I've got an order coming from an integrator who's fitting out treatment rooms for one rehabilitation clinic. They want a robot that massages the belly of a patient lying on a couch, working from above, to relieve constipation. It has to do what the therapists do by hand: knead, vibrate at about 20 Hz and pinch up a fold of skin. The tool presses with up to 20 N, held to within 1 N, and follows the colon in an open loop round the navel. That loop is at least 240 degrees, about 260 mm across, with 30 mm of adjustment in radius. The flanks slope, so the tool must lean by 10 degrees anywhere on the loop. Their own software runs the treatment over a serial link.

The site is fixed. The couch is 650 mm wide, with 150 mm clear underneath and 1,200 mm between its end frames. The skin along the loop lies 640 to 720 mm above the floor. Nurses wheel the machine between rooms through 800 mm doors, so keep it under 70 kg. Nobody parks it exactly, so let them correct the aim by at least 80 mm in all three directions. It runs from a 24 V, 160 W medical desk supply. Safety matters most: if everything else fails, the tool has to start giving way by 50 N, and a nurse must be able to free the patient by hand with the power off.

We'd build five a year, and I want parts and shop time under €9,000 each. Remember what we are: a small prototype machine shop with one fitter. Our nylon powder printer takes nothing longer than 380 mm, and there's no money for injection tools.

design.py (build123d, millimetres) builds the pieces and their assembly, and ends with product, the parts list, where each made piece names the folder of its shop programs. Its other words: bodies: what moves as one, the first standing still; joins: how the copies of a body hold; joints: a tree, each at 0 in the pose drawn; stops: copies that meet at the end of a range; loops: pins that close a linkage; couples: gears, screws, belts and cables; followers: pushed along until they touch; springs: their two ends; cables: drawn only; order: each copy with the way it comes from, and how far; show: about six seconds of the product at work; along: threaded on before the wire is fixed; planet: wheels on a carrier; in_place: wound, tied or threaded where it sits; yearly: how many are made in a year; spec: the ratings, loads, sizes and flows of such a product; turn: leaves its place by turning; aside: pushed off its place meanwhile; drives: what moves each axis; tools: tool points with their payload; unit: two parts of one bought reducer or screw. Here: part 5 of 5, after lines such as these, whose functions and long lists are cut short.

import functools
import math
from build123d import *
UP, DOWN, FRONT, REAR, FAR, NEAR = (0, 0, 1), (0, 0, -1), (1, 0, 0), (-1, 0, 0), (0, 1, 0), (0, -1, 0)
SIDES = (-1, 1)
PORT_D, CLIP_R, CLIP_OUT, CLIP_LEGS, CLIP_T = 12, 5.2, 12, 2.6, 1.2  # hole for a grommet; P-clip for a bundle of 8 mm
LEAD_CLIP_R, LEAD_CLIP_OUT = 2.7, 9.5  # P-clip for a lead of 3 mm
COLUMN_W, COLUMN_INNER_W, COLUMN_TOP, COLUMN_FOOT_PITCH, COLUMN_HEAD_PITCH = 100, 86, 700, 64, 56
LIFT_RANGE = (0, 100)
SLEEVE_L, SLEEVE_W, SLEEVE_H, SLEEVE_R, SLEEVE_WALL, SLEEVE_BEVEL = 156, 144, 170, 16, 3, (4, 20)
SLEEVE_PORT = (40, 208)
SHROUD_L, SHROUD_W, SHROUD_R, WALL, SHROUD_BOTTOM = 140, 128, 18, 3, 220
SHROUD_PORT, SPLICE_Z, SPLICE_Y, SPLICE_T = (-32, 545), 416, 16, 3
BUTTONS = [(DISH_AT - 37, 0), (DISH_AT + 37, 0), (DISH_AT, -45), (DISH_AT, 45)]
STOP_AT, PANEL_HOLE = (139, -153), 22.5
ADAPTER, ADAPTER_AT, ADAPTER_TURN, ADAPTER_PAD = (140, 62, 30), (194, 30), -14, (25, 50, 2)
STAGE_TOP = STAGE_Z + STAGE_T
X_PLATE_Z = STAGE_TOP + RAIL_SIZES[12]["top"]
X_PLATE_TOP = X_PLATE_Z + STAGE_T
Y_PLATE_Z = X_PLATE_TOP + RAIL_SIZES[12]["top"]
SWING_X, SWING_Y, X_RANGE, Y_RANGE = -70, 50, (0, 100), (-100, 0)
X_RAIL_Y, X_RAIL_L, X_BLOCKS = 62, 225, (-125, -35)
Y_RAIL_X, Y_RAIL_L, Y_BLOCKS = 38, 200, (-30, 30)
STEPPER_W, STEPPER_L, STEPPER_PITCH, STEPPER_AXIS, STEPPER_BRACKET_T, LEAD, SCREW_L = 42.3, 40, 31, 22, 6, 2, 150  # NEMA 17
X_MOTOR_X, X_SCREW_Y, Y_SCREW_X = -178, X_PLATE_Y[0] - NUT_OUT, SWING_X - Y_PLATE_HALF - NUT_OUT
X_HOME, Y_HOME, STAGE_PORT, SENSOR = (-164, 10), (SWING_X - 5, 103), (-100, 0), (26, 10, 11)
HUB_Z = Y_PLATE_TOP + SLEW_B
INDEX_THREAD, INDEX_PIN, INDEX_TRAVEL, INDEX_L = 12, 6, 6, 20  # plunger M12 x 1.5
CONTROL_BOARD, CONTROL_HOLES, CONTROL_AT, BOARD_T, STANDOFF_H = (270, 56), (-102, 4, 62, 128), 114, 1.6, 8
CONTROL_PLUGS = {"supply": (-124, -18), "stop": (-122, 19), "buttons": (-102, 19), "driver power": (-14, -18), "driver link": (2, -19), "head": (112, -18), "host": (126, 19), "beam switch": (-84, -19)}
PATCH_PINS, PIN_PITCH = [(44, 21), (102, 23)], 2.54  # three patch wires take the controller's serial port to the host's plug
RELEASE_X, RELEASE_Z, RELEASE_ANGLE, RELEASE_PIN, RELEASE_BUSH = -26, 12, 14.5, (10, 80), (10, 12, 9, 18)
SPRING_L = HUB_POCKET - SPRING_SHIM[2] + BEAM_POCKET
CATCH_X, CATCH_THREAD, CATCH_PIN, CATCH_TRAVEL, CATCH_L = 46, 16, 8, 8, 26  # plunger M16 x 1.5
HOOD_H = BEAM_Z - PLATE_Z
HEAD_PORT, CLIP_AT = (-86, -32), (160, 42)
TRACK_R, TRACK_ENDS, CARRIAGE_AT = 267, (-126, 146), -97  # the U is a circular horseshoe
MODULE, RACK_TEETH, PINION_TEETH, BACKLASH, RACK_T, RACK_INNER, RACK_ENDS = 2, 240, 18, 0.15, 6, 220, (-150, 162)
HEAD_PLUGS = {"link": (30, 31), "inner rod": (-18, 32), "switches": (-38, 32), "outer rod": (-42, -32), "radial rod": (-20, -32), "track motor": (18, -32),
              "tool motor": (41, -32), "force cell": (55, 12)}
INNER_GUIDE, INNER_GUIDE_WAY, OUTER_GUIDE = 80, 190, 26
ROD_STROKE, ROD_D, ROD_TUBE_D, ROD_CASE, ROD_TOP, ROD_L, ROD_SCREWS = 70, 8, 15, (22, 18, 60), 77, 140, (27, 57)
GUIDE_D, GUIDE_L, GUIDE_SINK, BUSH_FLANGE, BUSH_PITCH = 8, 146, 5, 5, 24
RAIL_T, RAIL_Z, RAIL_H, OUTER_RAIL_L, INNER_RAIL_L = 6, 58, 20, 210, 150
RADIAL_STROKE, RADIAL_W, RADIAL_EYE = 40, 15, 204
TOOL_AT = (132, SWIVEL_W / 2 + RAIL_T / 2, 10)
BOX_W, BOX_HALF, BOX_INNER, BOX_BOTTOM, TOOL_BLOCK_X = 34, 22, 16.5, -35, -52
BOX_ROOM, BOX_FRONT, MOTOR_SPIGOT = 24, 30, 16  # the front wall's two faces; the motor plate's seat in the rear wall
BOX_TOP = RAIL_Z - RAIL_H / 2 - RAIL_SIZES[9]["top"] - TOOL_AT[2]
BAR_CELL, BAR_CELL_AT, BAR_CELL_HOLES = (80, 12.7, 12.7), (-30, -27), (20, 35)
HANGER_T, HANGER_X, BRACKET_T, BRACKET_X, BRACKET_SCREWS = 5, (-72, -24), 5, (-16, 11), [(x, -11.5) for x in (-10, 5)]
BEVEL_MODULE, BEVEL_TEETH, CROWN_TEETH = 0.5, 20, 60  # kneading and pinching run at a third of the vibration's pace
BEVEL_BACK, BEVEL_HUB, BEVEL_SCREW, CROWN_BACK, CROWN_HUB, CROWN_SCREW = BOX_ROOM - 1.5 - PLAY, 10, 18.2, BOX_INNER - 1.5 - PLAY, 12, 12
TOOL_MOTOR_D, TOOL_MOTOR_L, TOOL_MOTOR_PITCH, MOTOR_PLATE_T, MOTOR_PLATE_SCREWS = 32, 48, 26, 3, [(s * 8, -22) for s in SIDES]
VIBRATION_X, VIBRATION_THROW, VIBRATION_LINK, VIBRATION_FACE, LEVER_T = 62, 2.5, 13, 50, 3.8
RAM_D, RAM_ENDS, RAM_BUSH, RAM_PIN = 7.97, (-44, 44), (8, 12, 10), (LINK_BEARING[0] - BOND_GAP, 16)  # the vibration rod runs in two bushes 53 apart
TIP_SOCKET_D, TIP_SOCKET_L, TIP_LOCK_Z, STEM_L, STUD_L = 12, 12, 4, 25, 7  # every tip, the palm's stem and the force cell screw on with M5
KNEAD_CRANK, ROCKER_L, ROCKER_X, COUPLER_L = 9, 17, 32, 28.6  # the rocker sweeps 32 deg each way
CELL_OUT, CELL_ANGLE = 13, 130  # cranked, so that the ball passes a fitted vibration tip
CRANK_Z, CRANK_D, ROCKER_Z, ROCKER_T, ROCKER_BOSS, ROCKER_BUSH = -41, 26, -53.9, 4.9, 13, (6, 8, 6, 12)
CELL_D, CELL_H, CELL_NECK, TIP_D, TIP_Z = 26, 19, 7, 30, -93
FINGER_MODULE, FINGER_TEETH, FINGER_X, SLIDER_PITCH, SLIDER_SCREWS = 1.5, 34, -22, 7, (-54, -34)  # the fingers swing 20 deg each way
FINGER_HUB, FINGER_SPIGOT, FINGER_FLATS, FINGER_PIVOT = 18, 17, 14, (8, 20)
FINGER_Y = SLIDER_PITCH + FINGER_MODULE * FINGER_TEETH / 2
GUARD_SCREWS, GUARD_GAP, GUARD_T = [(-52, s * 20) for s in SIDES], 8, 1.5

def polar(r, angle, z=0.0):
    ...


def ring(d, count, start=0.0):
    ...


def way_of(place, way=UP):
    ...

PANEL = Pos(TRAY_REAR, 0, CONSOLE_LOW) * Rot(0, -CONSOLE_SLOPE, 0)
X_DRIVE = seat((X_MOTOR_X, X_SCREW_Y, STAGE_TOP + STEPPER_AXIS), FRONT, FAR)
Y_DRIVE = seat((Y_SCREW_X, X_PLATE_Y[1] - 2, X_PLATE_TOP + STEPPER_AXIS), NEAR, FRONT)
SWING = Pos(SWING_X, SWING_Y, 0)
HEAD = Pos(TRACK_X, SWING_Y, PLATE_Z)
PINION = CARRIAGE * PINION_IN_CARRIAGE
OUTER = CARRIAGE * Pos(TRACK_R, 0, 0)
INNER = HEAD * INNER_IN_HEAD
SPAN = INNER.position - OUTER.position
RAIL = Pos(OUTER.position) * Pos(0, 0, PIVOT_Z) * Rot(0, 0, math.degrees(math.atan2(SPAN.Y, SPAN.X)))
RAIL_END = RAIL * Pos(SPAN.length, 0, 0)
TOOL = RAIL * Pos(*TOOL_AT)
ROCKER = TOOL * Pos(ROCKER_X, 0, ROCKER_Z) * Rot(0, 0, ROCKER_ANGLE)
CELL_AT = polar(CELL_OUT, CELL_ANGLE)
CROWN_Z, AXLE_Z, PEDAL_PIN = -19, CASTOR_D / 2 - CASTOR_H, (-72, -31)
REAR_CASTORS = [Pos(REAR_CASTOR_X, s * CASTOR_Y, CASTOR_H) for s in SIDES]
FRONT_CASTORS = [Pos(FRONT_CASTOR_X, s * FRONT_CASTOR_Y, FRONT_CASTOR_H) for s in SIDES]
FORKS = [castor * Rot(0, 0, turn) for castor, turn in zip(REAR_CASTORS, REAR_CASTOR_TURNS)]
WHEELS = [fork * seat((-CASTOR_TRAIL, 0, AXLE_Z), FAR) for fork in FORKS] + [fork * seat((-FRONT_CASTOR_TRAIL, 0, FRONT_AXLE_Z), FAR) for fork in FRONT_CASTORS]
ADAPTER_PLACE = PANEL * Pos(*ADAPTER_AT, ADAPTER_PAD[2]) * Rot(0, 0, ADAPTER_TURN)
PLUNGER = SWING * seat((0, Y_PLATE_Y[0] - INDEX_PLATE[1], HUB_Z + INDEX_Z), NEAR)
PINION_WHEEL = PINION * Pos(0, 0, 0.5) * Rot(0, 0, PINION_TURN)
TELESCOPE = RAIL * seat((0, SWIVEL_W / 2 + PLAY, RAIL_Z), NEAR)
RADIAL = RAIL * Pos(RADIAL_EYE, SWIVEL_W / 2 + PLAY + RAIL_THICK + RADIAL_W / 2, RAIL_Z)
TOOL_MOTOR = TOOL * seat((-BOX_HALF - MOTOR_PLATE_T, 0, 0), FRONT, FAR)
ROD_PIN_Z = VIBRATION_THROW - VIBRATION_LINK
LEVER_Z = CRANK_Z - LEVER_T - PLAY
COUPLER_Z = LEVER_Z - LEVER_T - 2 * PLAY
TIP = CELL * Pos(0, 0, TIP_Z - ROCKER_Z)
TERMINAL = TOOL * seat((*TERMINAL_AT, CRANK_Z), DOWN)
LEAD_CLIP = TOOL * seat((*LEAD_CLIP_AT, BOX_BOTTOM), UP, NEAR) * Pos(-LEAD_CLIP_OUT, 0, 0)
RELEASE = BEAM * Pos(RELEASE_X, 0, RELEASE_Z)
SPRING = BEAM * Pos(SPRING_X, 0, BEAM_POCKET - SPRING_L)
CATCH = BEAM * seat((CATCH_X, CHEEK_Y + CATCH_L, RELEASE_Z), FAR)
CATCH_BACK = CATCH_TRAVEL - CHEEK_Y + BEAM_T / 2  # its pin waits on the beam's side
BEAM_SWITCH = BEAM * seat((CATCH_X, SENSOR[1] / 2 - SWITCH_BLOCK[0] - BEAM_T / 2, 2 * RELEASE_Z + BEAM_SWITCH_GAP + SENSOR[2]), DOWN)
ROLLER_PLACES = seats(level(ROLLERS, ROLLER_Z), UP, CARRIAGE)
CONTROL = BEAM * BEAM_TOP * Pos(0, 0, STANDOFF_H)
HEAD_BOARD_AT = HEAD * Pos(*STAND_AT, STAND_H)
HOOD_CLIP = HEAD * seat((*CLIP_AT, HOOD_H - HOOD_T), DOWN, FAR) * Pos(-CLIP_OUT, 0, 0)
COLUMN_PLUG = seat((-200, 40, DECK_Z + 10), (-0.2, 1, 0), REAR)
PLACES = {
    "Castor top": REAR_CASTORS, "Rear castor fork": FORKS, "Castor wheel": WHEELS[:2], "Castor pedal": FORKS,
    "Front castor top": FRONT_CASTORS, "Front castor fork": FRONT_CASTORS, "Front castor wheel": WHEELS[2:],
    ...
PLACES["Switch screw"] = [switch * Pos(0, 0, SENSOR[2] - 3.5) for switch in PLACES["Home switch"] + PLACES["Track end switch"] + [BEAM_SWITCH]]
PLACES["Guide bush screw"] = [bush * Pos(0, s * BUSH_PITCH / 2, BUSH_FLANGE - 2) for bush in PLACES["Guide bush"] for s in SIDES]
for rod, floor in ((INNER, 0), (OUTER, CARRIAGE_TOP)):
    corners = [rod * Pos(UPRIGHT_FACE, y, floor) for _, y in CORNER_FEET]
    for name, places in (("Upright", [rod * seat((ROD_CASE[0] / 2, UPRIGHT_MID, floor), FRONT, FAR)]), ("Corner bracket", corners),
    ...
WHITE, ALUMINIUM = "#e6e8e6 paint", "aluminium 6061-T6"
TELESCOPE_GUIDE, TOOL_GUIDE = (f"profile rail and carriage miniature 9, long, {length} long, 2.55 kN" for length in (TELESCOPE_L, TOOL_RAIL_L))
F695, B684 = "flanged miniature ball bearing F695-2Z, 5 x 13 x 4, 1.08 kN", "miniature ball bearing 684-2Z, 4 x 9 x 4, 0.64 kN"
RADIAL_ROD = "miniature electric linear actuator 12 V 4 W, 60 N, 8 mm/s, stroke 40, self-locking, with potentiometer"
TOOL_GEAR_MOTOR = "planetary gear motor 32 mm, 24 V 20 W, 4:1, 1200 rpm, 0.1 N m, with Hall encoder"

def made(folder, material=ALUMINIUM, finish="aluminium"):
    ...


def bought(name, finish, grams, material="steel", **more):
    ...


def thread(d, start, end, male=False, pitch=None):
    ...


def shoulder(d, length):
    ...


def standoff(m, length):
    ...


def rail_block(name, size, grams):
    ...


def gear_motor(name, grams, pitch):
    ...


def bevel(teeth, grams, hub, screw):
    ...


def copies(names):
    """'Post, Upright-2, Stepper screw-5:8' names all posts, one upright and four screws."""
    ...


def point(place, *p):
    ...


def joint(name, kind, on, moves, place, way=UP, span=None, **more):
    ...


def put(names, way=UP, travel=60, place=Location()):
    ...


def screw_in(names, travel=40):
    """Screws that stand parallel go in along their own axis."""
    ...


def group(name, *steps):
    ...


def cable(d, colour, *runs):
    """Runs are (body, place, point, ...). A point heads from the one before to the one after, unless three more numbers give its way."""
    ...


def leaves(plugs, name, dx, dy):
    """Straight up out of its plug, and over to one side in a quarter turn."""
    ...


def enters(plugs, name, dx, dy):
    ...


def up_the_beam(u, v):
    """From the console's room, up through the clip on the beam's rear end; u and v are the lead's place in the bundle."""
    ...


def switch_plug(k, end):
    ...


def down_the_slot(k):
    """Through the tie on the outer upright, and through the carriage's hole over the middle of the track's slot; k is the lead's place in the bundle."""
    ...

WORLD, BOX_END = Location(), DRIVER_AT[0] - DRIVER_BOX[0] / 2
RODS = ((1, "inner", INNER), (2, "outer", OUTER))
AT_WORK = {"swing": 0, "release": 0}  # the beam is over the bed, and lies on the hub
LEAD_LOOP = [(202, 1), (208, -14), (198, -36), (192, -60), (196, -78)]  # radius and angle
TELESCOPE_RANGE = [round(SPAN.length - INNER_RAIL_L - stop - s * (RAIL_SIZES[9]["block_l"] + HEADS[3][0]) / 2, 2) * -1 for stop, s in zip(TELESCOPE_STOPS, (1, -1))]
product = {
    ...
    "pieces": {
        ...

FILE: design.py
        "Telescope rail screw": {"bought": "ISO4762 M3x8"},
        "Telescope stop screw": {"bought": "ISO4762 M3x5"},
        "Inner rail screw": {"bought": "ISO4762 M3x16"},
        "Tool profile rail": bought(TOOL_GUIDE, "ground steel", 34),
        "Tool block": rail_block(TOOL_GUIDE, 9, 26),
        "Tool rail screw": {"bought": "ISO4762 M3x8"},
        "Radial rod case": bought(RADIAL_ROD, "dark grey plastic", 34, "PA6"),
        "Radial rod": bought(RADIAL_ROD, "aluminium", 6, "aluminium"),
        "Radial case screw": {"bought": "ISO4762 M3x12"},
        "Radial standoff": standoff(3, 16),
        "Radial eye screw": {"bought": "ISO7380 M3x12"},
        "Bevel box": made("bevel_box", ALUMINIUM, "#8c8f8c"),
        "Hanger": made("hanger"),
        "Tool block screw": {"bought": "ISO4762 M3x8"},
        "Bar cell": bought("single-point load cell 80 x 12.7 x 12.7, 100 N, 2 mV/V, 0.05%, safe to 150 N, for a platform of 200 x 200", "aluminium", 30, "aluminium",
                           threads=[thread(m, (s * x, 0, 0), (s * x, 0, -BAR_CELL[2])) for s, m in zip(SIDES, (5, 4)) for x in BAR_CELL_HOLES]),
        "Hanger screw": {"bought": "ISO10642 M5x16"},
        "Box bracket": made("box_bracket"),
        "Bar cell screw": {"bought": "ISO10642 M4x20"},
        "Box bracket screw": {"bought": "ISO10642 M4x12"},
        "Box cover": made("box_cover", "aluminium 5052-H32", "#8c8f8c"),
        "Box cover screw": {"bought": "ISO7380 M3x6"},
        "Shaft bearing outer ring": bought(F695, "ground steel", 2, "bearing steel"),
        "Shaft bearing inner ring": bought(F695, "ground steel", 0.8, "bearing steel"),
        "Gear shim": bought("shim ring 5 x 8 x 0.5, steel", "steel", 0.1),
        "Tool motor plate": made("tool_motor_plate"),
        "Tool motor": gear_motor(TOOL_GEAR_MOTOR, 190, TOOL_MOTOR_PITCH),
        "Tool motor shaft": bought(TOOL_GEAR_MOTOR, "steel", 8),
        "Tool motor screw": {"bought": "ISO10642 M3x8"},
        "Motor plate screw": {"bought": "ISO4762 M3x8"},
        "Bevel pinion": bevel(BEVEL_TEETH, 4, BEVEL_HUB, BEVEL_SCREW),
        "Crown wheel": bevel(CROWN_TEETH, 18, CROWN_HUB, CROWN_SCREW),
        "Gear set screw": {"bought": "ISO4026 M3x4"},
        "Kneading crank": made("kneading_crank", "stainless steel 303", "stainless steel"),
        "Vibration crank": made("vibration_crank", "stainless steel 303", "stainless steel"),
        "Vibration bush": bought("sintered bronze bush 8 x 12 x 10", "brass", 4.2, "sintered bronze SINT-A50, oil-soaked"),
        "Vibration rod": made("vibration_rod", "bearing steel 100Cr6", "ground steel"),
        "Vibration pin": bought(f"undersize dowel pin {RAM_PIN[0]:g} x {RAM_PIN[1]}, steel, ground to h6", "ground steel", 1.5),
        "Socket screw": {"bought": "ISO4762 M3x4"},
        "Link bearing outer ring": bought(B684, "ground steel", 0.7, "bearing steel"),
        "Link bearing inner ring": bought(B684, "ground steel", 0.3, "bearing steel"),
        "Vibration link": made("vibration_link", "brass C360", "nickel"),
        "Link screw": shoulder(4, 4),
        "Pinch plate": made("pinch_plate"),
        "Pinch plate screw": {"bought": "ISO10642 M3x12"},
        "Pinch slider": made("pinch_slider", "acetal (POM)", "white plastic"),
        "Finger": made("finger", "brass C360", "nickel"),
        "Pinch screw": shoulder(4, 4),
        "Finger screw": shoulder(*FINGER_PIVOT),
        "Guard standoff": standoff(3, GUARD_GAP),
        "Pinch guard": made("pinch_guard", "aluminium 5052-H32", "#8c8f8c"),
        "Guard screw": {"bought": "ISO7380 M3x6"},
        "Coupler": made("coupler", "brass C360", "nickel"),
        "Crank screw": shoulder(4, 8),
        "Rocker": made("rocker", "brass C360", "nickel"),
        "Rocker bush": bought("flanged plain bush 6 x 8 x 6, flange 12, plastic, self-lubricating", "dark grey plastic", 0.4, "acetal (POM)"),
        "Rocker screw": shoulder(6, 20),
        "Terminal block": bought("lever terminal block, 2 x 6 poles, 10 A", "white plastic", 15, "PA6"),
        "Terminal screw": {"bought": "ISO7380 M3x8"},
        "Lead clip": bought("nylon P-clip 3 mm, 10 wide, M4, black", "black plastic", 0.5, "PA6"),
        "Lead clip screw": {"bought": "ISO7380 M4x8"},
        "Force cell": bought("tension and compression load cell 20 N, 0.3%, reads to its overload stop at 30 N", "stainless steel", 35, "aluminium",
                             threads=[thread(5, (0, 0, 0), (0, 0, 5), True), thread(5, (0, 0, -CELL_NECK - CELL_H), (0, 0, -CELL_NECK - CELL_H - STUD_L), True)]),
        "Tip core": made("tip_core", "stainless steel 303", "stainless steel"),
        "Ball tip": made("ball_tip", "silicone", "black rubber"),
        "Tip stem": bought(f"hexagon standoff M5 x {STEM_L}, male-male, stainless", "stainless steel", 12, "stainless steel 304",
                           threads=[thread(5, (0, 0, 0), (0, 0, -STUD_L), True), thread(5, (0, 0, STEM_L), (0, 0, STEM_L + STUD_L), True)]),
        "Vibration tip": made("vibration_tip", "silicone", "black rubber"),
        "Pinch tip": made("pinch_tip", "silicone", "black rubber"),
        "Pinch arm": made("pinch_arm"),
        "Pinch tip screw": {"bought": "ISO10642 M5x12"},
        "Arm set screw": {"bought": "ISO4026 M4x6"},
        "Arm peg": {"bought": "ISO4762 M8x8"},
    },
    "bodies": {
        "base": copies("Base frame"),
        **{f"castor fork {k}": [fork] for k, fork in enumerate(copies("Rear castor fork, Front castor fork"), 1)},
        **{f"brake pedal {k}": copies(f"Castor pedal-{k}") for k in (1, 2)},
        **{f"castor wheel {k}": [wheel] for k, wheel in enumerate(copies("Castor wheel, Front castor wheel"), 1)},
        "tray": copies("Column inner tube, Near lower shroud, Far lower shroud, Near upper shroud, Far upper shroud, Shroud splice, Splice screw, Grommet-2, Near rear tray, Far rear tray, "
                       "Near front tray, Far front tray, Tray splice, Stage base, Column head screw, Shroud screw, Tray screw, Near console, Far console, Console screw, Jog button, "
                       "Emergency stop body, Panel nut, Mains adapter, Adapter pad, Driver standoff, Motor driver box, Driver screw, X rail, X rail screw, Stage stop screw-1:2, Stepper bracket-1, "
                       "Stepper bracket screw-1:2, Stepper motor-1, Stepper screw-1:4, Home switch-1, Switch screw-1, Tip stem, Tip core-2:4, Vibration tip, Pinch tip, "
                       "Pinch arm, Pinch tip screw, Arm set screw, Arm peg"),
        "stop head": copies("Emergency stop head"),
        "x screw": copies("Lead screw-1"),
        "x slide": copies("X plate, X block, X block screw, Y rail, Y rail screw, Stage stop screw-3:4, Stepper bracket-2, Stepper bracket screw-3:4, Stepper motor-2, Stepper screw-5:8, "
                          "Nut bracket-1, Nut bracket screw-1:2, Lead nut-1, Lead nut screw-1:2, Home switch-2, Switch screw-2"),
        "y screw": copies("Lead screw-2"),
        "y slide": copies("Y plate, Y block, Y block screw, Nut bracket-2, Nut bracket screw-3:4, Lead nut-2, Lead nut screw-3:4, Slew bearing outer ring, Slew outer screw, "
                          "Damper case, Damper screw, Swing stop, Swing stop screw, Index plate, Index plate screw, Index plunger body"),
        "index pin": copies("Index plunger pin"),
        "hub": copies("Hub, Slew bearing inner ring, Damper rotor, Hub screw, Hub stop pin, Cheek, Cheek bolt, Cheek set screw, Release pin, Release spring, Spring shim, Catch plunger body"),
        "catch pin": copies("Catch plunger pin"),
        "head": copies("Beam, Release bush, Switch plug, Board standoff, Control board, Control board screw, Hood, Hood screw, "
                       "Head socket, Cable clip, Clip screw, Clip nut, Clinch nut, Track plate, Hood foot screw, Rack, Rack screw, Post, Post foot screw, Post top screw, Board stand, Stand screw, Head board, Head board screw, "
                       "V rail, Track stop screw, Track end switch, Switch block, Switch block screw, Beam switch, Switch screw-3:5, Upright-1, Corner bracket-1:2, Corner foot screw-1:2, Corner screw-1:2, Push rod case-1, Push rod screw-1:2, "
                       "Guide bush-1, Guide bush screw-1:2"),
        "carriage": copies("Carriage plate, Roller stud, Eccentric roller stud, Roller nut, Cable tie, Lead grommet, Track motor bracket, Motor bracket screw, Track motor, Track motor screw, Upright-2, "
                           "Corner bracket-3:4, Corner foot screw-3:4, Corner screw-3:4, Push rod case-2, Push rod screw-3:4, Guide bush-2, Guide bush screw-3:4"),
        "pinion": copies("Pinion, Pinion set screw, Track motor shaft"),
        **{f"roller {k}": [wheel] for k, wheel in enumerate(copies("Roller wheel, Eccentric roller wheel"), 1)},
        "inner rod": copies("Push rod-1, Rod end-1, Inner foot, Guide shaft-1, Guide screw-1, Foot set screw-1, Foot bar screw"),
        "outer rod": copies("Push rod-2, Rod end-2, Outer foot, Guide shaft-2, Guide screw-2, Foot set screw-2"),
        "inner swivel": copies("Swivel block-1, Tilt screw-1"),
        "outer swivel": copies("Swivel block-2, Tilt screw-2"),
        "outer rail": copies("Outer rail, Telescope profile rail, Telescope rail screw, Telescope stop screw, Tool profile rail, Tool rail screw, Radial rod case, Radial case screw"),
        "inner rail": copies("Inner rail, Telescope block, Inner rail screw"),
        "tool": copies("Bevel box, Tool block, Tool block screw, Radial rod, Radial standoff, Radial eye screw, Box cover, Box cover screw, Vibration bush, Tool motor plate, "
                       "Hanger, Hanger screw, Bar cell, Bar cell screw, Box bracket, Box bracket screw, Shaft bearing outer ring, Finger screw, Lead clip, Lead clip screw, "
                       "Tool motor, Tool motor screw, Motor plate screw, Pinch plate, Pinch plate screw, Pinch screw, Guard standoff, Pinch guard, Guard screw, Rocker screw, Terminal block, Terminal screw"),
        "tool shaft": copies("Tool motor shaft, Bevel pinion-1, Gear set screw-1"),
        "kneading crank": copies("Kneading crank, Crown wheel, Gear set screw-2, Crank screw, Shaft bearing inner ring-1:2, Gear shim-1"),
        "vibration crank": copies("Vibration crank, Bevel pinion-2, Gear set screw-3, Link screw-1, Shaft bearing inner ring-3:4, Gear shim-2, Link bearing inner ring-1"),
        "vibration link": copies("Vibration link, Link bearing outer ring"),
        "vibration rod": copies("Vibration rod, Vibration pin, Socket screw, Link bearing inner ring-2"),
        "coupler": copies("Coupler"),
        "rocker": copies("Rocker, Rocker bush, Link screw-2, Force cell, Tip core-1, Ball tip"),
        "pinch slider": copies("Pinch slider"),
        "right finger": copies("Finger-1"),
        "left finger": copies("Finger-2"),
    },
    # Set screws, and the screws of the rods, the rail and the tool module, go in with medium thread lock; it is listed as no join
    "joins": [
        *[[f"{side} lower shroud-1", f"{side} upper shroud-1", "glue"] for side in ("Near", "Far")],
        *[[f"Tray splice-{k}", f"{side} {end} tray-1", "glue"] for k, side in ((1, "Near"), (2, "Far")) for end in ("rear", "front")],
        *[[plug, "Base cover-1", "press"] for plug in copies("Hole plug")],
        *[[nut, "Hood-1", "press"] for nut in copies("Clinch nut")],
        ["Near console-1", "Far console-1", "glue"], ["Grommet-1", "Sleeve-1", "snap"], ["Grommet-2", "Near upper shroud-1", "snap"], ["Cable tie-1", "Upright-2", "tie"],
        ["Lead grommet-1", "Carriage plate-1", "snap"],
        *[[bush, "Bevel box-1", "press"] for bush in copies("Vibration bush")],
        *[[bush, "Beam-1", "press"] for bush in copies("Release bush")],
        # The miniature bearings, the cranks and the vibration pin slide into their places, and retaining compound holds them
        *[[outer, "Bevel box-1", "glue"] for outer in copies("Shaft bearing outer ring")],
        *[[outer, "Vibration link-1", "glue"] for outer in copies("Link bearing outer ring")],
        *[[f"Shaft bearing inner ring-{k}", f"{shaft} crank-1", "glue"] for k, shaft in enumerate(("Kneading", "Kneading", "Vibration", "Vibration"), 1)],
        ["Vibration pin-1", "Vibration rod-1", "glue"], ["Link bearing inner ring-2", "Vibration pin-1", "glue"],
        ["Hub stop pin-1", "Hub-1", "press"], ["Head socket-1", "Hood-1", "snap"],
        *[[bush, "Rocker-1", "press"] for bush in copies("Rocker bush")],
        *[[tip, core, "overmould"] for tip, core in zip(copies("Ball tip, Vibration tip, Pinch tip"), copies("Tip core"))],
        ["Adapter pad-1", "Far console-1", "glue"], ["Mains adapter-1", "Adapter pad-1", "glue"],
    ],
    "joints": [
        *[joint(f"castor swivel {k}", "hinge", "base", f"castor fork {k}", place) for k, place in enumerate(REAR_CASTORS + FRONT_CASTORS, 1)],
        *[joint(f"castor roll {k}", "hinge", f"castor fork {k}", f"castor wheel {k}", place) for k, place in enumerate(WHEELS, 1)],
        *[joint(f"foot brake {k}", "hinge", f"castor fork {k}", f"brake pedal {k}", FORKS[k - 1] * Pos(PEDAL_PIN[0], 0, PEDAL_PIN[1]), NEAR, (0, 8),
                holds_by=[f"Castor pedal-{k}", f"Rear castor fork-{k}"]) for k in (1, 2)],
        joint("lift", "slide", "base", "tray", Pos(0, 0, COLUMN_TOP), UP, LIFT_RANGE),
        joint("emergency stop", "slide", "tray", "stop head", PANEL * Pos(*STOP_AT, 0), DOWN, (0, 3), holds_by=["Emergency stop head-1", "Emergency stop body-1"]),
        joint("x", "slide", "tray", "x slide", Pos(X_BLOCKS[0], X_RAIL_Y, X_PLATE_Z), FRONT, X_RANGE),
        joint("x screw", "hinge", "tray", "x screw", X_DRIVE),
        joint("y", "slide", "x slide", "y slide", SWING * Pos(Y_RAIL_X, 0, Y_PLATE_Z), FAR, Y_RANGE),
        joint("y screw", "hinge", "x slide", "y screw", Y_DRIVE),
        # The hood clears the tray at every swing and stage position. The tool and the track run only while the plunger's sensor sees its pin seated.
        joint("index pin", "slide", "y slide", "index pin", PLUNGER, UP, (0, INDEX_TRAVEL)),
        joint("swing", "hinge", "y slide", "hub", SWING * Pos(0, 0, HUB_Z), UP, (-90, 90), after={"index pin": INDEX_TRAVEL}, holds_by=["Index plunger pin-1", "Hub-1"]),

        # Overload release. Of the 71 N m with which beam and head weigh on their hinge, the spring bears 51: at about 35 N on any tip, in any pose of rods and column, the head rises off the hub.
        # The force would grow to 70 N over the column's whole stroke, but the beam's switch stops the descent at about 43 N. The spring's shim is chosen at assembly, with a spring balance on the ball.
        # After an emergency stop or a power cut the operator lifts the head by its rim: at 13 deg, with the tip 140 higher, the catch springs under the beam and keeps it up while it is swung aside.
        joint("release", "hinge", "hub", "head", RELEASE, NEAR, (0, RELEASE_ANGLE)),
        joint("catch pin", "slide", "hub", "catch pin", CATCH, UP, (-CATCH_BACK, CATCH_TRAVEL - CATCH_BACK)),
        joint("track", "hinge", "head", "carriage", HEAD, UP, [end - CARRIAGE_AT for end in TRACK_ENDS], after=AT_WORK),
        joint("pinion", "hinge", "carriage", "pinion", PINION),
        *[joint(f"roller {k}", "hinge", "carriage", f"roller {k}", place) for k, place in enumerate(ROLLER_PLACES, 1)],
        joint("inner rod", "slide", "head", "inner rod", INNER, DOWN, (0, ROD_STROKE), after=AT_WORK),
        joint("outer rod", "slide", "carriage", "outer rod", OUTER, DOWN, (0, ROD_STROKE), after=AT_WORK),
        # Swivels, tilt (17 deg each way at a spacing of 224) and the tool's links have no range of their own: the loops set it.
        joint("inner swivel", "hinge", "inner rod", "inner swivel", RAIL_END),
        joint("outer swivel", "hinge", "outer rod", "outer swivel", RAIL),
        # The tilt screws are pivots: they seat on their shoulders, and their tips stay 1 clear of the rod ends, on which the blocks must turn freely.
        joint("tilt", "hinge", "outer swivel", "outer rail", RAIL, FAR),
        joint("telescope", "slide", "outer rail", "inner rail", TELESCOPE * Pos(SPAN.length - INNER_RAIL_L, 0, 0), FRONT, TELESCOPE_RANGE),
        joint("radial rod", "slide", "outer rail", "tool", RADIAL, REAR, (0, RADIAL_STROKE)),
        joint("tool motor", "hinge", "tool", "tool shaft", TOOL_MOTOR),
        joint("kneading crank", "hinge", "tool", "kneading crank", TOOL * Pos(0, 0, BOX_BOTTOM)),
        joint("vibration crank", "hinge", "tool", "vibration crank", TOOL * Pos(BOX_FRONT, 0, 0), FRONT),
        joint("vibration link", "hinge", "vibration crank", "vibration link", TOOL * Pos(VIBRATION_FACE + 2, 0, VIBRATION_THROW), FRONT),
        joint("vibration", "slide", "tool", "vibration rod", TOOL * Pos(VIBRATION_X, 0, BOX_BOTTOM), DOWN, (0, 2 * VIBRATION_THROW)),
        joint("coupler", "hinge", "kneading crank", "coupler", TOOL * Pos(0, KNEAD_CRANK, COUPLER_Z + 2)),
        joint("kneading", "hinge", "tool", "rocker", ROCKER * Pos(0, 0, 10)),
        joint("pinch slider", "slide", "tool", "pinch slider", TOOL * Pos(FINGER_X, 0, LEVER_Z + 2), FRONT, (-KNEAD_CRANK - 0.3, KNEAD_CRANK + 0.3)),
        *[joint(f"{side} finger", "hinge", "tool", f"{side} finger", TOOL * Pos(FINGER_X, s * FINGER_Y, LEVER_Z + 2)) for side, s in (("right", -1), ("left", 1))],
    ],
    "stops": [
        *[{"joint": "swing", "at": at, "between": ["Hub stop pin-1", f"Swing stop-{k}"]} for at, k in ((90, 1), (-90, 2))],
        *[{"joint": "release", "at": at, "between": ["Beam-1", "Hub-1"]} for at in (0, RELEASE_ANGLE)],
        *[{"joint": "x", "at": at, "between": [f"X block-{k + 2}", f"Stage stop screw-{k}"]} for k, at in enumerate(X_RANGE, 1)],
        *[{"joint": "y", "at": at, "between": [f"Y block-{k + 2}", f"Stage stop screw-{k + 2}"]} for k, at in enumerate(Y_RANGE, 1)],
        *[{"joint": "track", "at": end - CARRIAGE_AT, "between": ["Carriage plate-1", f"Track stop screw-{k}"]} for k, end in enumerate(TRACK_ENDS, 1)],
    ],
    "loops": [
        *[{"between": ["inner rail", "inner swivel"], "at": point(RAIL_END, 0, -TOOL_AT[1] + s * 2.5, 0), "axis": list(way_of(RAIL, FAR))} for s in SIDES],
        {"between": ["vibration link", "vibration rod"], "at": point(TOOL, VIBRATION_FACE + 2, 0, ROD_PIN_Z), "axis": list(way_of(TOOL, FRONT))},
        {"between": ["coupler", "rocker"], "at": point(ROCKER, ROCKER_L, 0, ROCKER_T + 2), "axis": list(UP)},
        {"between": ["pinch slider", "kneading crank"], "type": "slot", "at": point(TOOL, 0, KNEAD_CRANK, LEVER_Z + 2), "axis": list(UP), "along": list(way_of(TOOL, FAR))},
    ],
    "couples": [
        {"follows": "x screw", "drive": "x", "ratio": -360 / LEAD, "between": ["Lead screw-1", "Lead nut-1"], "unit": True},
        {"follows": "y screw", "drive": "y", "ratio": 360 / LEAD, "between": ["Lead screw-2", "Lead nut-2"], "unit": True},
        {"follows": "pinion", "drive": "track", "ratio": RACK_TEETH / PINION_TEETH, "between": ["Pinion-1", "Rack-1"], "planet": True},
        {"follows": "kneading crank", "drive": "tool motor", "ratio": -BEVEL_TEETH / CROWN_TEETH, "between": ["Crown wheel-1", "Bevel pinion-1"]},
        {"follows": "vibration crank", "drive": "kneading crank", "ratio": CROWN_TEETH / BEVEL_TEETH, "between": ["Bevel pinion-2", "Crown wheel-1"]},
        *[{"follows": f"{side} finger", "drive": "pinch slider", "ratio": s * math.degrees(1 / (FINGER_Y - SLIDER_PITCH)), "between": [f"Finger-{k}", "Pinch slider-1"]}
          for k, side, s in ((1, "right", -1), (2, "left", 1))],
    ],
    "followers": [{"joint": "catch pin", "between": ["Catch plunger pin-1", "Beam-1"], "toward": -1}],
    "springs": [{"copy": "Release spring-1", "from": ["hub", point(SPRING)], "to": ["head", point(SPRING, 0, 0, SPRING_L)]}],
    "drives": [
        {"joint": "lift", "by": ["Column outer tube-1", "Column inner tube-1"], "rated": 1000, "peak": 1200, "speed": 9},
        {"joint": "x", "by": ["Stepper motor-1", "Lead screw-1"], "rated": 200, "peak": 200, "speed": 15},
        {"joint": "y", "by": ["Stepper motor-2", "Lead screw-2"], "rated": 200, "peak": 200, "speed": 15},
        {"joint": "track", "by": ["Track motor-1", "Track motor shaft-1"], "rated": 9.5, "peak": 19, "speed": 9},
        {"joint": "inner rod", "by": ["Push rod case-1", "Push rod-1"], "rated": 60, "peak": 80, "speed": 8},
        {"joint": "outer rod", "by": ["Push rod case-2", "Push rod-2"], "rated": 60, "peak": 80, "speed": 8},
        {"joint": "radial rod", "by": ["Radial rod case-1", "Radial rod-1"], "rated": 60, "peak": 80, "speed": 8},
        {"joint": "tool motor", "by": ["Tool motor-1", "Tool motor shaft-1"], "rated": 0.1, "peak": 0.3, "speed": 7200},
    ],
    # 20 N of pressing force, which the bar cell measures for every tip. The ball is fitted; the palm and the two pinching arms stand in the tray.
    # The palm screws by its stem into the vibration rod, and reaches the ball's level. For pinching, the ball comes off with its cell, and each arm is set on a finger's hub, pointing forward.
    "tools": [{"on": "Ball tip-1", "at": point(TIP, 0, 0, -TIP_D / 2), "payload_kg": 2}],
    # Supply: the adapter gives 24 V, 6.7 A to the control board, through its slow 6.3 A fuse.
    #   24 V motor rail, 5.5 A with every drive at its rating: behind two stop relays in series and a soft-start transistor. Each coil runs through its own contact of the emergency stop;
    #     the controller tests each relay and must set them again.
    #     It runs the lift and the stage (3.4 A) or the head (2.1 A, 4.1 A at the tool motor's peak), never both.
    #   3.3 V, 1 A: a converter on each board, ahead of the relays, for the controllers, encoders, potentiometers and both cells; it stays on after a stop.
    #   12 V, 2 A: from the head board's converter on the motor rail.
    # Driver box (motor rail and serial link): X and Y steppers 1.7 A (0.45 A each from the rail) with their home switches, column motor 2.5 A with its Hall encoder,
    #   and the index plunger's sensor; a cable to each. Its input for the column's lower limit carries the force guard's line.
    # Head board (motor rail, unswitched 24 V, serial link and the force guard's line, through the head socket), five 3.6 A bridges:
    #   inner, outer and radial rod 12 V 0.5 A (their bridges limit them to 0.7 A) with their potentiometers, and track motor 12 V 0.5 A with its encoder, each by its own cable;
    #   tool motor 24 V 0.9 A (its bridge limits it to 2.9 A) with its encoder, and the ball's cell and the bar cell, each on its amplifier, by two six-core cables to the terminal block; both track end switches on inputs.
    # Force guard, wired past both controllers: above 25 N on the bar cell, or with any of its four cores broken, both rods are driven up and the column can only rise.
    #   The beam's switch, on the control board's unswitched 24 V, opens the same line when it loses the cheek or its lead breaks; the rods' circuit and the column's input both read that line.
    #   The motor rail stays on for that; the main controller drops the relays if the overload outlasts the rods' stroke.
    # The emergency stop and the four jog buttons each reach the control board by a cable, as does the host computer's serial lead.
    # No axis has a brake: the screws lock themselves, and the track is level.
    "cables": [
        cable(6, "black", ("tray", ADAPTER_PLACE, (-ADAPTER[0] / 2 - 42, 0, ADAPTER[2] / 2, *REAR)), ("tray", WORLD, (-350, 82, 935), (-400, 92, 830, *DOWN)),
              ("base", WORLD, (-375, 130, 420, *DOWN), (-470, 170, 60), (-600, 200, 3, *REAR))),  # mains cord
        cable(4, "grey", ("tray", ADAPTER_PLACE, (ADAPTER[0] / 2 + 10, 0, ADAPTER[2] / 2, *FRONT)), ("tray", WORLD, (-72, 34, 1040, 0.5, 1, -0.3), (-84, 110, 1012), (-55, 168, 975, 1, 0, 0), (-24, 120, 1008)),
              ("head", CONTROL, *enters(CONTROL_PLUGS, "supply", -6, 22))),
        cable(4.5, "white", ("head", CONTROL, *leaves(CONTROL_PLUGS, "host", -6, 16), (70, 60, 4, -1, 0, -0.8), (-25, 56, -18, -1, -0.4, 0), (-70, 20, -22, 0, -1, 0), (-70, -22, -22, 0, -1, 0)),
              ("tray", WORLD, (0, -70, 958), (-66, -150, 956), (-80, -185, 985), (-115, -150, 1022), (-150, -100, 1022)),
              ("tray", PANEL, (182, -66, 16), (127, -42, 14), (87, -76, 4), (30, -143, 2.5), (-10, -155, 1)),
              ("base", WORLD, (-420, -150, 700), (-450, -60, 250, *DOWN), (-600, 60, 2.5, *REAR))),  # to the host computer
        *[cable(1.4, colour, ("head", CONTROL, (PATCH_PINS[0][0] + k * PIN_PITCH, PATCH_PINS[0][1], BOARD_T + 6, *UP), (73 + 6 * k, 22 + 2 * k, 42 + 5 * k),
                              (PATCH_PINS[1][0] + k * PIN_PITCH, PATCH_PINS[1][1], BOARD_T + 6, *DOWN))) for k, colour in enumerate(("yellow", "green", "red"), -1)],
        # Each lead that reaches the beam has a loop under the console, long enough for the stage's travel and the swing
        cable(3, "red", ("tray", PANEL, (*STOP_AT, -38, *DOWN)), ("tray", WORLD, (-180, -125, 922), (-180, -70, 952), (-188, 0, 956), (-210, 64, 950), (-200, 102, 948), (-168, 104, 950)),
              up_the_beam(-1.6, -1.2), ("head", CONTROL, (-172, 14, 18, *FRONT), *enters(CONTROL_PLUGS, "stop", -16, -2))),
        *[cable(1.6, "black", ("tray", PANEL, (*button, -29.5, *DOWN), (button[0] + 12, button[1] + 4, -42)),
                ("tray", WORLD, (-225, 95 + 3 * k, 936), (-180, 140 + 3 * k, 952), (-152 + 2 * k, 105, 950)), up_the_beam(*in_clip),
                ("head", CONTROL, (-172, 6 + 2 * k, 22, *FRONT), (-124, 12 + 2 * k, 28, *FRONT), (CONTROL_PLUGS["buttons"][0] - 3.75 + 2.5 * k, CONTROL_PLUGS["buttons"][1], BOARD_T + 6, *DOWN)))
          for k, (button, in_clip) in enumerate(zip(BUTTONS, ((-3, 0.9), (3, 0.9), (-0.8, -3.1), (0.8, -3.1))))],
        *[cable(d, colour, ("tray", WORLD, (BOX_END, y, 924, *REAR), (-150, y + 22, 940), (-200, -60, z), (-200, 30, z), (-170, 64, z)), up_the_beam(*in_clip),
                ("head", CONTROL, (-172, y + 168, 18, 1, -0.1, 0.2), (-110, y + 164, 22, 1, -0.1, 0), *enters(CONTROL_PLUGS, plug, -14, 3)))
          for d, colour, plug, y, z, in_clip in ((4, "black", "driver power", -164, 942, (0, 2)), (3, "grey", "driver link", -174, 947, (1.6, -1.2)))],
        cable(3.5, "black", ("tray", WORLD, (BOX_END, -178, 900, *REAR), (-130, -168, 884), (-184, -165, 884), (-205, X_SCREW_Y - STEPPER_W / 2, 884, *FAR))),  # X stepper
        cable(3.5, "black", ("tray", WORLD, (BOX_END, -172, 906, *REAR), (-150, -160, 912), (-225, -110, 914), (-245, 20, 882, -0.2, 1, 0)),
              ("x slide", WORLD, (-200, 150, 905, *FRONT), (Y_SCREW_X - STEPPER_W / 2, 150, 905, *FRONT))),  # Y stepper
        cable(2.5, "grey", ("tray", WORLD, (BOX_END, -166, 906, *REAR), (-150, -152, 914), (-185, -85, 905), (-180, -35, 868), (X_HOME[0], X_HOME[1] - SENSOR[0] / 2, STAGE_TOP + 4.5, *FAR))),
        cable(2.5, "grey", ("tray", WORLD, (BOX_END, -180, 916, *REAR), (-150, -163, 926), (-220, -100, 922), (-236, 20, 888, -0.2, 1, 0)),
              ("x slide", WORLD, (-180, 136, 926), (-132, 138, 934, *FRONT), (-106, 130, 908), (-104, 112, X_PLATE_TOP + 6), (Y_HOME[0] - SENSOR[0] / 2, Y_HOME[1], X_PLATE_TOP + 4.5, *FRONT))),
        cable(2.5, "grey", ("tray", WORLD, (BOX_END, -159, 918, *REAR), (-140, -135, 930), (-178, -80, 932)), ("y slide", PLUNGER, (-60, 4, 14), (-16, 0, 3.5, *FRONT))),  # index sensor
        cable(4, "black", ("tray", WORLD, (BOX_END, -180, 908, *REAR), (-150, -166, 920), (-205, -100, 918), (-205, -45, 874), (-150, -16, 868, 1, 0.3, 0), (STAGE_PORT[0], 0, 856, 0.3, 0, -1),
                           (-75, -20, 720), (-53, -32, 564, *DOWN), ((WALL - SHROUD_L) / 2, *SHROUD_PORT, -1, 0, -0.3), (-120, -42, 470), (-150, -45, 345, *DOWN)),
              ("base", COLUMN_PLUG, (0, 0, -25, *UP))),
        cable(4, "black", ("base", COLUMN_PLUG, (0, 0, 25, *UP)), ("base", WORLD, (-175, 120, 185), (-120, 55, 215), (-SLEEVE_L / 2, *SLEEVE_PORT, *FRONT), (-COLUMN_W / 2, 36, SLEEVE_PORT[1], *FRONT))),  # column
        cable(2.5, "grey", ("head", BEAM_SWITCH, (SENSOR[0] / 2, 0, 4.5, *FRONT)), ("head", CONTROL, (-92, -40, -4), *enters(CONTROL_PLUGS, "beam switch", 0, -12))),
        cable(4.5, "blue", ("head", CONTROL, *leaves(CONTROL_PLUGS, "head", 18, 0), (165, -27, 4), (220, -31, -6)),
              ("head", HEAD, (HEAD_PORT[0] - 18, HEAD_PORT[1], HOOD_H + 28, *FRONT), (*HEAD_PORT, HOOD_H + 10, *DOWN))),
        cable(4.5, "blue", ("head", HEAD, (*HEAD_PORT, HOOD_H - 8, 0.3, 0.1, -1)), ("head", HEAD_BOARD_AT, (*HEAD_PLUGS["link"], BOARD_T + 6, 0.3, 0.1, -1))),
        cable(1.6, "green", ("head", HEAD_BOARD_AT, *leaves(HEAD_PLUGS, "link", -3, 8)), ("head", INNER, (-14, 56, 40), (0, INNER_GUIDE - BUSH_PITCH / 2, 6, *DOWN))),  # grounds the track plate
        cable(3, "red", ("head", HEAD_BOARD_AT, *leaves(HEAD_PLUGS, "inner rod", 8, 8)), ("head", INNER, (-32, 30, 66, 0, -1, 0), (-ROD_CASE[0] / 2, 0, 68, *FRONT))),
        cable(2.5, "orange", ("head", HEAD_BOARD_AT, *leaves(HEAD_PLUGS, "switches", -10, -8), (-52, -8, 26)), switch_plug(0, -1)),
        cable(2.5, "orange", switch_plug(0, 1), ("head", HEAD_BOARD_AT, (-53, -60, -6)),
              ("head", PLACES["Track end switch"][0], (-32, 8, 12), (-SENSOR[0] / 2, 0, 4.5, *FRONT))),
        cable(2.5, "orange", ("head", HEAD_BOARD_AT, *leaves(HEAD_PLUGS, "switches", -8, 10)), switch_plug(1, -1)),
        cable(2.5, "orange", switch_plug(1, 1), ("head", PLACES["Track end switch"][1], (36, 14, 10), (SENSOR[0] / 2, 0, 4.5, *REAR))),
        # The leads of the carriage and the tool hang from the clip under the hood as one level loop, in a spiral wrap that keeps it off the rack and the posts' edges
        *[cable(3, colour, ("head", HEAD_BOARD_AT, *leaves(HEAD_PLUGS, plug, 14, 4)), ("head", HEAD, (-4, -84 + 5 * k, 72), (40, -26 + 4 * k, 72 - 2 * k), (105, 22 + 2 * k, 76)),
                ("head", HOOD_CLIP, *[(u, y, CLIP_R + v, *FAR) for y in (-8, 8)]),
                ("head", HEAD, *[(*polar(r + u, a)[:2], 74 - v) for r, a in LEAD_LOOP]),
                ("carriage", OUTER, (-62 + u, 14 + u, 72 - v, 0.5, -0.9, 0), *on_carriage), *below)
          for k, ((u, v, _), (colour, plug, on_carriage, below)) in enumerate(zip(ring(5, 5), (
              ("black", "track motor", [(-52, -30, 66), (-29, -53, 66, *FRONT)], []),
              ("red", "outer rod", [(-30, 0, 66), (-ROD_CASE[0] / 2, 0, 66, *FRONT)], []),
              ("yellow", "radial rod", down_the_slot(0), [("outer rail", RAIL, (2, 36, 56), (40, 50, 40), (130, 48, 50), (180, 46, 54, *FRONT), (196, 31, 54, *NEAR))]),
              *[(colour, plug, down_the_slot(place),
                 [("outer rail", RAIL, (-2 + 2 * s, 38, 50), (-6 + 2 * s, 68, 14), (12, 84, 2 * s - 26), (36 + 2 * s, 70, -38)),
                  ("tool", TERMINAL, (3 * s, -37, 9, *FAR), (3 * s, -18, 9, *FAR))])
                for colour, plug, place, s in (("white", "tool motor", 1, -1), ("grey", "force cell", 2, 1))])))],
        cable(2, "red", ("tool", TERMINAL, (-7.5, -15.5, 6, *REAR)), ("tool", TOOL, (-103, 9, -39, *UP), (-92, 11, -26), (-82, 11, -12, *UP), (-BOX_HALF - MOTOR_PLATE_T - TOOL_MOTOR_L, 10, -3, *FRONT))),
        cable(2, "green", ("tool", TERMINAL, (3, 18, 9, *FAR)), ("tool", TOOL, (-80, -44, -39, *UP), (-68.5, BAR_CELL_AT[1], -10, *UP), (-68.5, BAR_CELL_AT[1], BOX_TOP - HANGER_T - BAR_CELL[2], *UP))),
        # The lead of the ball's cell is clipped to the pinch plate, and enters the cell on the rocker's axis, so that it only turns with the kneading, in a wide bow
        cable(3, "grey", ("tool", TERMINAL, (7.5, -15.5, 9, 1, -1, 0)), ("tool", TOOL, (-74, 26, -49), (-62, 35, -38), (-50, 28, -30)), ("tool", LEAD_CLIP, (0, -22, LEAD_CLIP_R + 1, *FAR), (0, -5, LEAD_CLIP_R, *FAR), (0, 5, LEAD_CLIP_R, *FAR)),
              ("tool", TOOL, (28, 36, -33), (46, 30, -52, 0.1, -0.3, -1)), ("rocker", ROCKER, *[(*polar(-r, CELL_ANGLE, -16), *CELL_AT) for r in (14, 0)])),
    ],
    "order": [
        put("Base frame"), put("Outrigger", DOWN), screw_in("Outrigger screw"), put("Column outer tube, Column inner tube"), screw_in("Column foot screw", 60),
        put("Base cover", UP, 730), screw_in("Cover screw"), screw_in("Deck screw"), screw_in("Hole plug"),
        put("Base band, Rear band, Rim spacer", DOWN, 140), put("Base rim", DOWN, 140), screw_in("Rim screw"),
        put("Safety foot nut", DOWN), put("Safety foot", DOWN), put("Front castor top, Front castor fork, Front castor wheel", DOWN), screw_in("Front castor bolt", 110),
        put("Castor top, Rear castor fork, Castor wheel, Castor pedal", DOWN), put("Castor plate"), screw_in("Rear castor bolt-2:5, Rear castor bolt-7:8", 130),
        {**screw_in("Rear castor bolt-1, Rear castor bolt-6", 130), "aside": {copy: [80, 0, -20] for copy in copies("Rear castor fork, Castor wheel, Castor pedal")}},
        screw_in("Castor nut"),
        put("Sleeve", UP, 700), screw_in("Sleeve screw", 700), put("Column plug"),
        group("near shroud", put("Near lower shroud"), put("Near upper shroud")),
        group("far shroud", put("Far lower shroud"), put("Far upper shroud")),
        group("shroud", put("@near shroud"), put("@far shroud", FAR), screw_in("Shroud splice-1", 20), screw_in("Shroud splice-2", 20),
              screw_in("Splice screw-1:2"), screw_in("Splice screw-3:4")),
        put("@shroud", UP, 620), screw_in("Grommet", 20),
        group("stage base", put("Stage base"), put("Stepper bracket-1"), screw_in("Stepper bracket screw-1:2")),
        put("@stage base"), screw_in("Column head screw"),
        put("X rail"), screw_in("X rail screw"), put("X block-1, X block-3", REAR, 70), put("X block-2, X block-4", FRONT, 140),
        screw_in("Stage stop screw-1:2"), put("Home switch-1"), screw_in("Switch screw-1"),
        group("x plate", put("X plate"), put("Stepper bracket-2"), screw_in("Stepper bracket screw-3:4")),
        put("@x plate"), screw_in("X block screw"), put("Y rail"), screw_in("Y rail screw"), put("Y block-2, Y block-4", NEAR, 210), put("Y block-1, Y block-3", NEAR, 150),
        screw_in("Stage stop screw-3:4"), put("Home switch-2"), screw_in("Switch screw-2"),
        put("Nut bracket-1"), screw_in("Nut bracket screw-1:2"),
        *[step for k, drive in ((1, X_DRIVE), (2, Y_DRIVE)) for step in (put(f"Stepper motor-{k}, Lead screw-{k}", DOWN, 160, drive), screw_in(f"Stepper screw-{4 * k - 3}:{4 * k}", 15))],
        group("y plate", put("Y plate"), put("Damper case, Damper rotor", DOWN), screw_in("Damper screw")),
        put("@y plate"), screw_in("Y block screw"), put("Nut bracket-2", UP, 170, Y_DRIVE), screw_in("Nut bracket screw-3:4"),
        *[step for k, drive in ((1, X_DRIVE), (2, Y_DRIVE)) for step in (put(f"Lead nut-{k}", UP, 140, drive), screw_in(f"Lead nut screw-{2 * k - 1}:{2 * k}", 140))],
        put("Slew bearing outer ring, Slew bearing inner ring"), screw_in("Slew outer screw"), put("Swing stop"), screw_in("Swing stop screw"),
        group("hub", put("Hub"), put("Hub stop pin", FAR)), put("@hub"), screw_in("Hub screw"),
        put("Index plate", NEAR, 20), screw_in("Index plate screw"), put("Index plunger body, Index plunger pin", NEAR, 35),
        *[step for k, side, way in ((1, "Near", NEAR), (2, "Far", FAR)) for step in (
            put(f"{side} rear tray", way, 230), put(f"{side} front tray", way, 230), put(f"Tray splice-{k}"))],
        screw_in("Shroud screw"), screw_in("Tray screw"), screw_in("Driver standoff"), put("Motor driver box"), screw_in("Driver screw"),
        *[group(f"tip {k}", put(f"Tip core-{k}"), put(tip, DOWN, 60, PLACES["Tip core"][k - 1])) for k, tip in enumerate(copies("Ball tip, Vibration tip, Pinch tip"), 1)],
        put("Tip stem"), put("@tip 2"), screw_in("Arm peg", 200),
        *[step for k in (1, 2) for step in (
            group(f"arm {k}", put(f"Pinch arm-{k}"), put(f"@tip {k + 2}"), screw_in(f"Pinch tip screw-{k}"), screw_in(f"Arm set screw-{k}", 10)), put(f"@arm {k}", UP, 200))],
        group("beam", put("Beam"), screw_in("Release bush-1", 12), screw_in("Release bush-2", 12), put("Release pin", FAR, 70), put("Cheek-1", NEAR, 30), put("Cheek-2", FAR, 30),
              screw_in("Cheek set screw", 10), put("Catch plunger body, Catch plunger pin", FAR, 40)),
        # The beam is set on raised and caught, so that the cheeks' bolts bite before the spring bears; they draw it down
        put("Spring shim"), put("Release spring"), put("@beam"), screw_in("Cheek bolt", 50),
        group("beam switch", put("Switch block"), put("Beam switch", DOWN), screw_in("Switch screw-5")), put("@beam switch", NEAR, 20), screw_in("Switch block screw", 15),
        screw_in("Cable clip-1", 15), screw_in("Clip screw-1", 15), screw_in("Board standoff"), put("Control board", UP, 30, CONTROL), screw_in("Control board screw"),
        group("hood", put("Hood"), screw_in("Clinch nut", 5), screw_in("Clip screw-2"), screw_in("Cable clip-2"), put("Clip nut", DOWN)),
        put("@hood", DOWN), screw_in("Hood screw"), put("Head socket"),
        *[group(f"{side} rod", put(f"Upright-{k}"), put(f"Push rod case-{k}, Push rod-{k}", REAR, 30, rod), screw_in(f"Push rod screw-{2 * k - 1}:{2 * k}"),
                put(f"Corner bracket-{2 * k - 1}:{2 * k}", FRONT, 20, rod), screw_in(f"Corner screw-{2 * k - 1}:{2 * k}")) for k, side, rod in RODS],
        group("track drive", put("Track motor bracket"), put("Track motor, Track motor shaft"), screw_in("Track motor screw"), put("Pinion", DOWN),
              put("Pinion set screw", FRONT, 10, PINION_WHEEL)),
        group("carriage", put("Carriage plate"), put("Roller stud, Roller wheel", DOWN), put("Eccentric roller stud, Eccentric roller wheel", DOWN), screw_in("Roller nut"), put("Lead grommet")),

        # The carriage is run on over the V rail's end, and its eccentrics are turned until the play is gone
        group("track", put("Track plate"), put("Rack"), put("V rail"), screw_in("Rack screw"),
              {**put("@carriage"), "turn": {"at": point(HEAD), "axis": list(UP), "angle": RACK_ENDS[0] - 20 - CARRIAGE_AT}}, screw_in("Track stop screw"),
              put("@track drive", FRONT, 60, PINION), screw_in("Motor bracket screw", 80), put("Guide bush"), screw_in("Guide bush screw"), put("@inner rod", UP, 100), put("@outer rod", UP, 100),
              screw_in("Corner foot screw", 80), put("Track end switch"), screw_in("Switch screw-3:4"), put("Post"), screw_in("Post foot screw"),
              put("Board stand"), screw_in("Stand screw"), put("Head board"), screw_in("Head board screw"), put("Switch plug")),
        put("@track", DOWN, 120), screw_in("Hood foot screw"), screw_in("Post top screw"), {"put": ["Cable tie-1"], "in_place": "tied"},
        *[step for k, side, _ in RODS for step in (
            group(f"{side} foot", put(f"{side.title()} foot"), put(f"Guide shaft-{k}"), screw_in(f"Guide screw-{k}")), put(f"@{side} foot", DOWN, 160),
            put(f"Swivel block-{k}", DOWN), put(f"Rod end-{k}", DOWN), screw_in(f"Foot set screw-{k}", 10))], screw_in("Foot bar screw", 15),
        group("tool drive", put("Tool motor plate"), put("Tool motor, Tool motor shaft", REAR, 30, TOOL), screw_in("Tool motor screw"), put("Bevel pinion-1", FRONT, 30, TOOL),
              screw_in("Gear set screw-1", 10)),
        group("gear pair", put("Crown wheel"), put("Bevel pinion-2", FRONT, 20, TOOL)),
        group("link", put("Vibration link"), *[screw_in(f"Link bearing outer ring-{k}, Link bearing inner ring-{k}", 8) for k in (1, 2)]),
        group("gear box", put("Bevel box"), *[screw_in(f"Shaft bearing outer ring-{k}, Shaft bearing inner ring-{k}", 8) for k in range(1, 5)],
              *[screw_in(f"{piece}-{k}", 12) for piece in ("Vibration bush", "Gear shim") for k in (1, 2)],
              put("@gear pair", FAR, 40, TOOL), put("Kneading crank", DOWN), screw_in("Gear set screw-2", 20), put("Vibration crank", FRONT, 70, TOOL),
              screw_in("Gear set screw-3", 20), put("@link", FRONT, 30, TOOL), screw_in("Link screw-1", 30),
              put("Vibration rod", DOWN, 80), put("Vibration pin", FRONT, 30, TOOL), put("Socket screw", FAR, 10, TOOL),
              put("@tool drive", REAR, 25, TOOL), screw_in("Motor plate screw", 15),
              put("Box cover-1", NEAR, 20, TOOL), put("Box cover-2", FAR, 20, TOOL), screw_in("Box cover screw-1:2", 15), screw_in("Box cover screw-3:4", 15),
              put("Box bracket"), screw_in("Box bracket screw"), put("Bar cell", NEAR, 20, TOOL), screw_in("Bar cell screw")),
        group("rocker", put("Rocker"), screw_in("Rocker bush-1", 10), screw_in("Rocker bush-2", 10), put("Coupler"), screw_in("Link screw-2")),
        group("tool", put("@gear box"), put("Pinch plate", DOWN), screw_in("Pinch plate screw"), put("Terminal block", DOWN), screw_in("Terminal screw", 15),
              put("Lead clip", FAR, 20, TOOL), put("Lead clip screw", UP, 15), put("Pinch slider", DOWN), screw_in("Pinch screw"), put("Finger", DOWN), screw_in("Finger screw"),
              put("@rocker", DOWN), put("Rocker screw", DOWN), put("Crank screw", DOWN), screw_in("Guard standoff"), put("Pinch guard", DOWN), screw_in("Guard screw")),
        group("rail", put("Outer rail"), put("Telescope profile rail", UP, 30, TELESCOPE), screw_in("Telescope rail screw"), put("Telescope block", FRONT, 100, TELESCOPE),
              screw_in("Telescope stop screw"), put("Inner rail", UP, 30, TELESCOPE), screw_in("Inner rail screw"),
              put("Tool profile rail", DOWN), screw_in("Tool rail screw"), put("Tool block", FRONT, 60, RAIL),
              put("Hanger", DOWN), screw_in("Tool block screw"), put("@tool", DOWN), screw_in("Hanger screw"),
              put("Radial standoff", UP, 40), put("Radial rod case, Radial rod", FAR, 30, RAIL), put("Radial case screw", FAR, 20, RAIL), put("Radial eye screw")),
        put("@rail", DOWN, 120), screw_in("Tilt screw-1", 15), screw_in("Tilt screw-2", 15), put("Force cell", DOWN), put("@tip 1", DOWN),
        group("console", put("Near console"), put("Far console", FAR), screw_in("Jog button", 40), put("Emergency stop body, Emergency stop head", UP, 50, PANEL),
              put("Panel nut", DOWN, 40, PANEL)),
        put("@console", UP, 150), screw_in("Console screw"), put("Adapter pad", UP, 30, PANEL), put("Mains adapter", UP, 30, PANEL),
    ],
    "show": [{"move": {**AT_WORK, **move}, "seconds": seconds} for move, seconds in (
        ({"index pin": INDEX_TRAVEL}, 0.2),
        ({"swing": 40, "lift": 70, "x": 70, "y": -70}, 0.9),
        ({"lift": 30, "x": 30, "y": -50}, 0.9),
        ({"index pin": 0, "inner rod": 45, "outer rod": 45}, 0.7),
        ({"track": 110, "tool motor": 2160, "radial rod": 30}, 1.4),
        ({"track": 220, "tool motor": 4320, "inner rod": 20, "outer rod": 65}, 1.4),
        ({"track": 0, "inner rod": 0, "outer rod": 0, "radial rod": 0}, 1))],
    "spec": {"grams": 62500, "volts": 24, "watts": 160, "loads": [{"on": "Ball tip-1", "newtons": 20, "way": list(UP)}]},
}
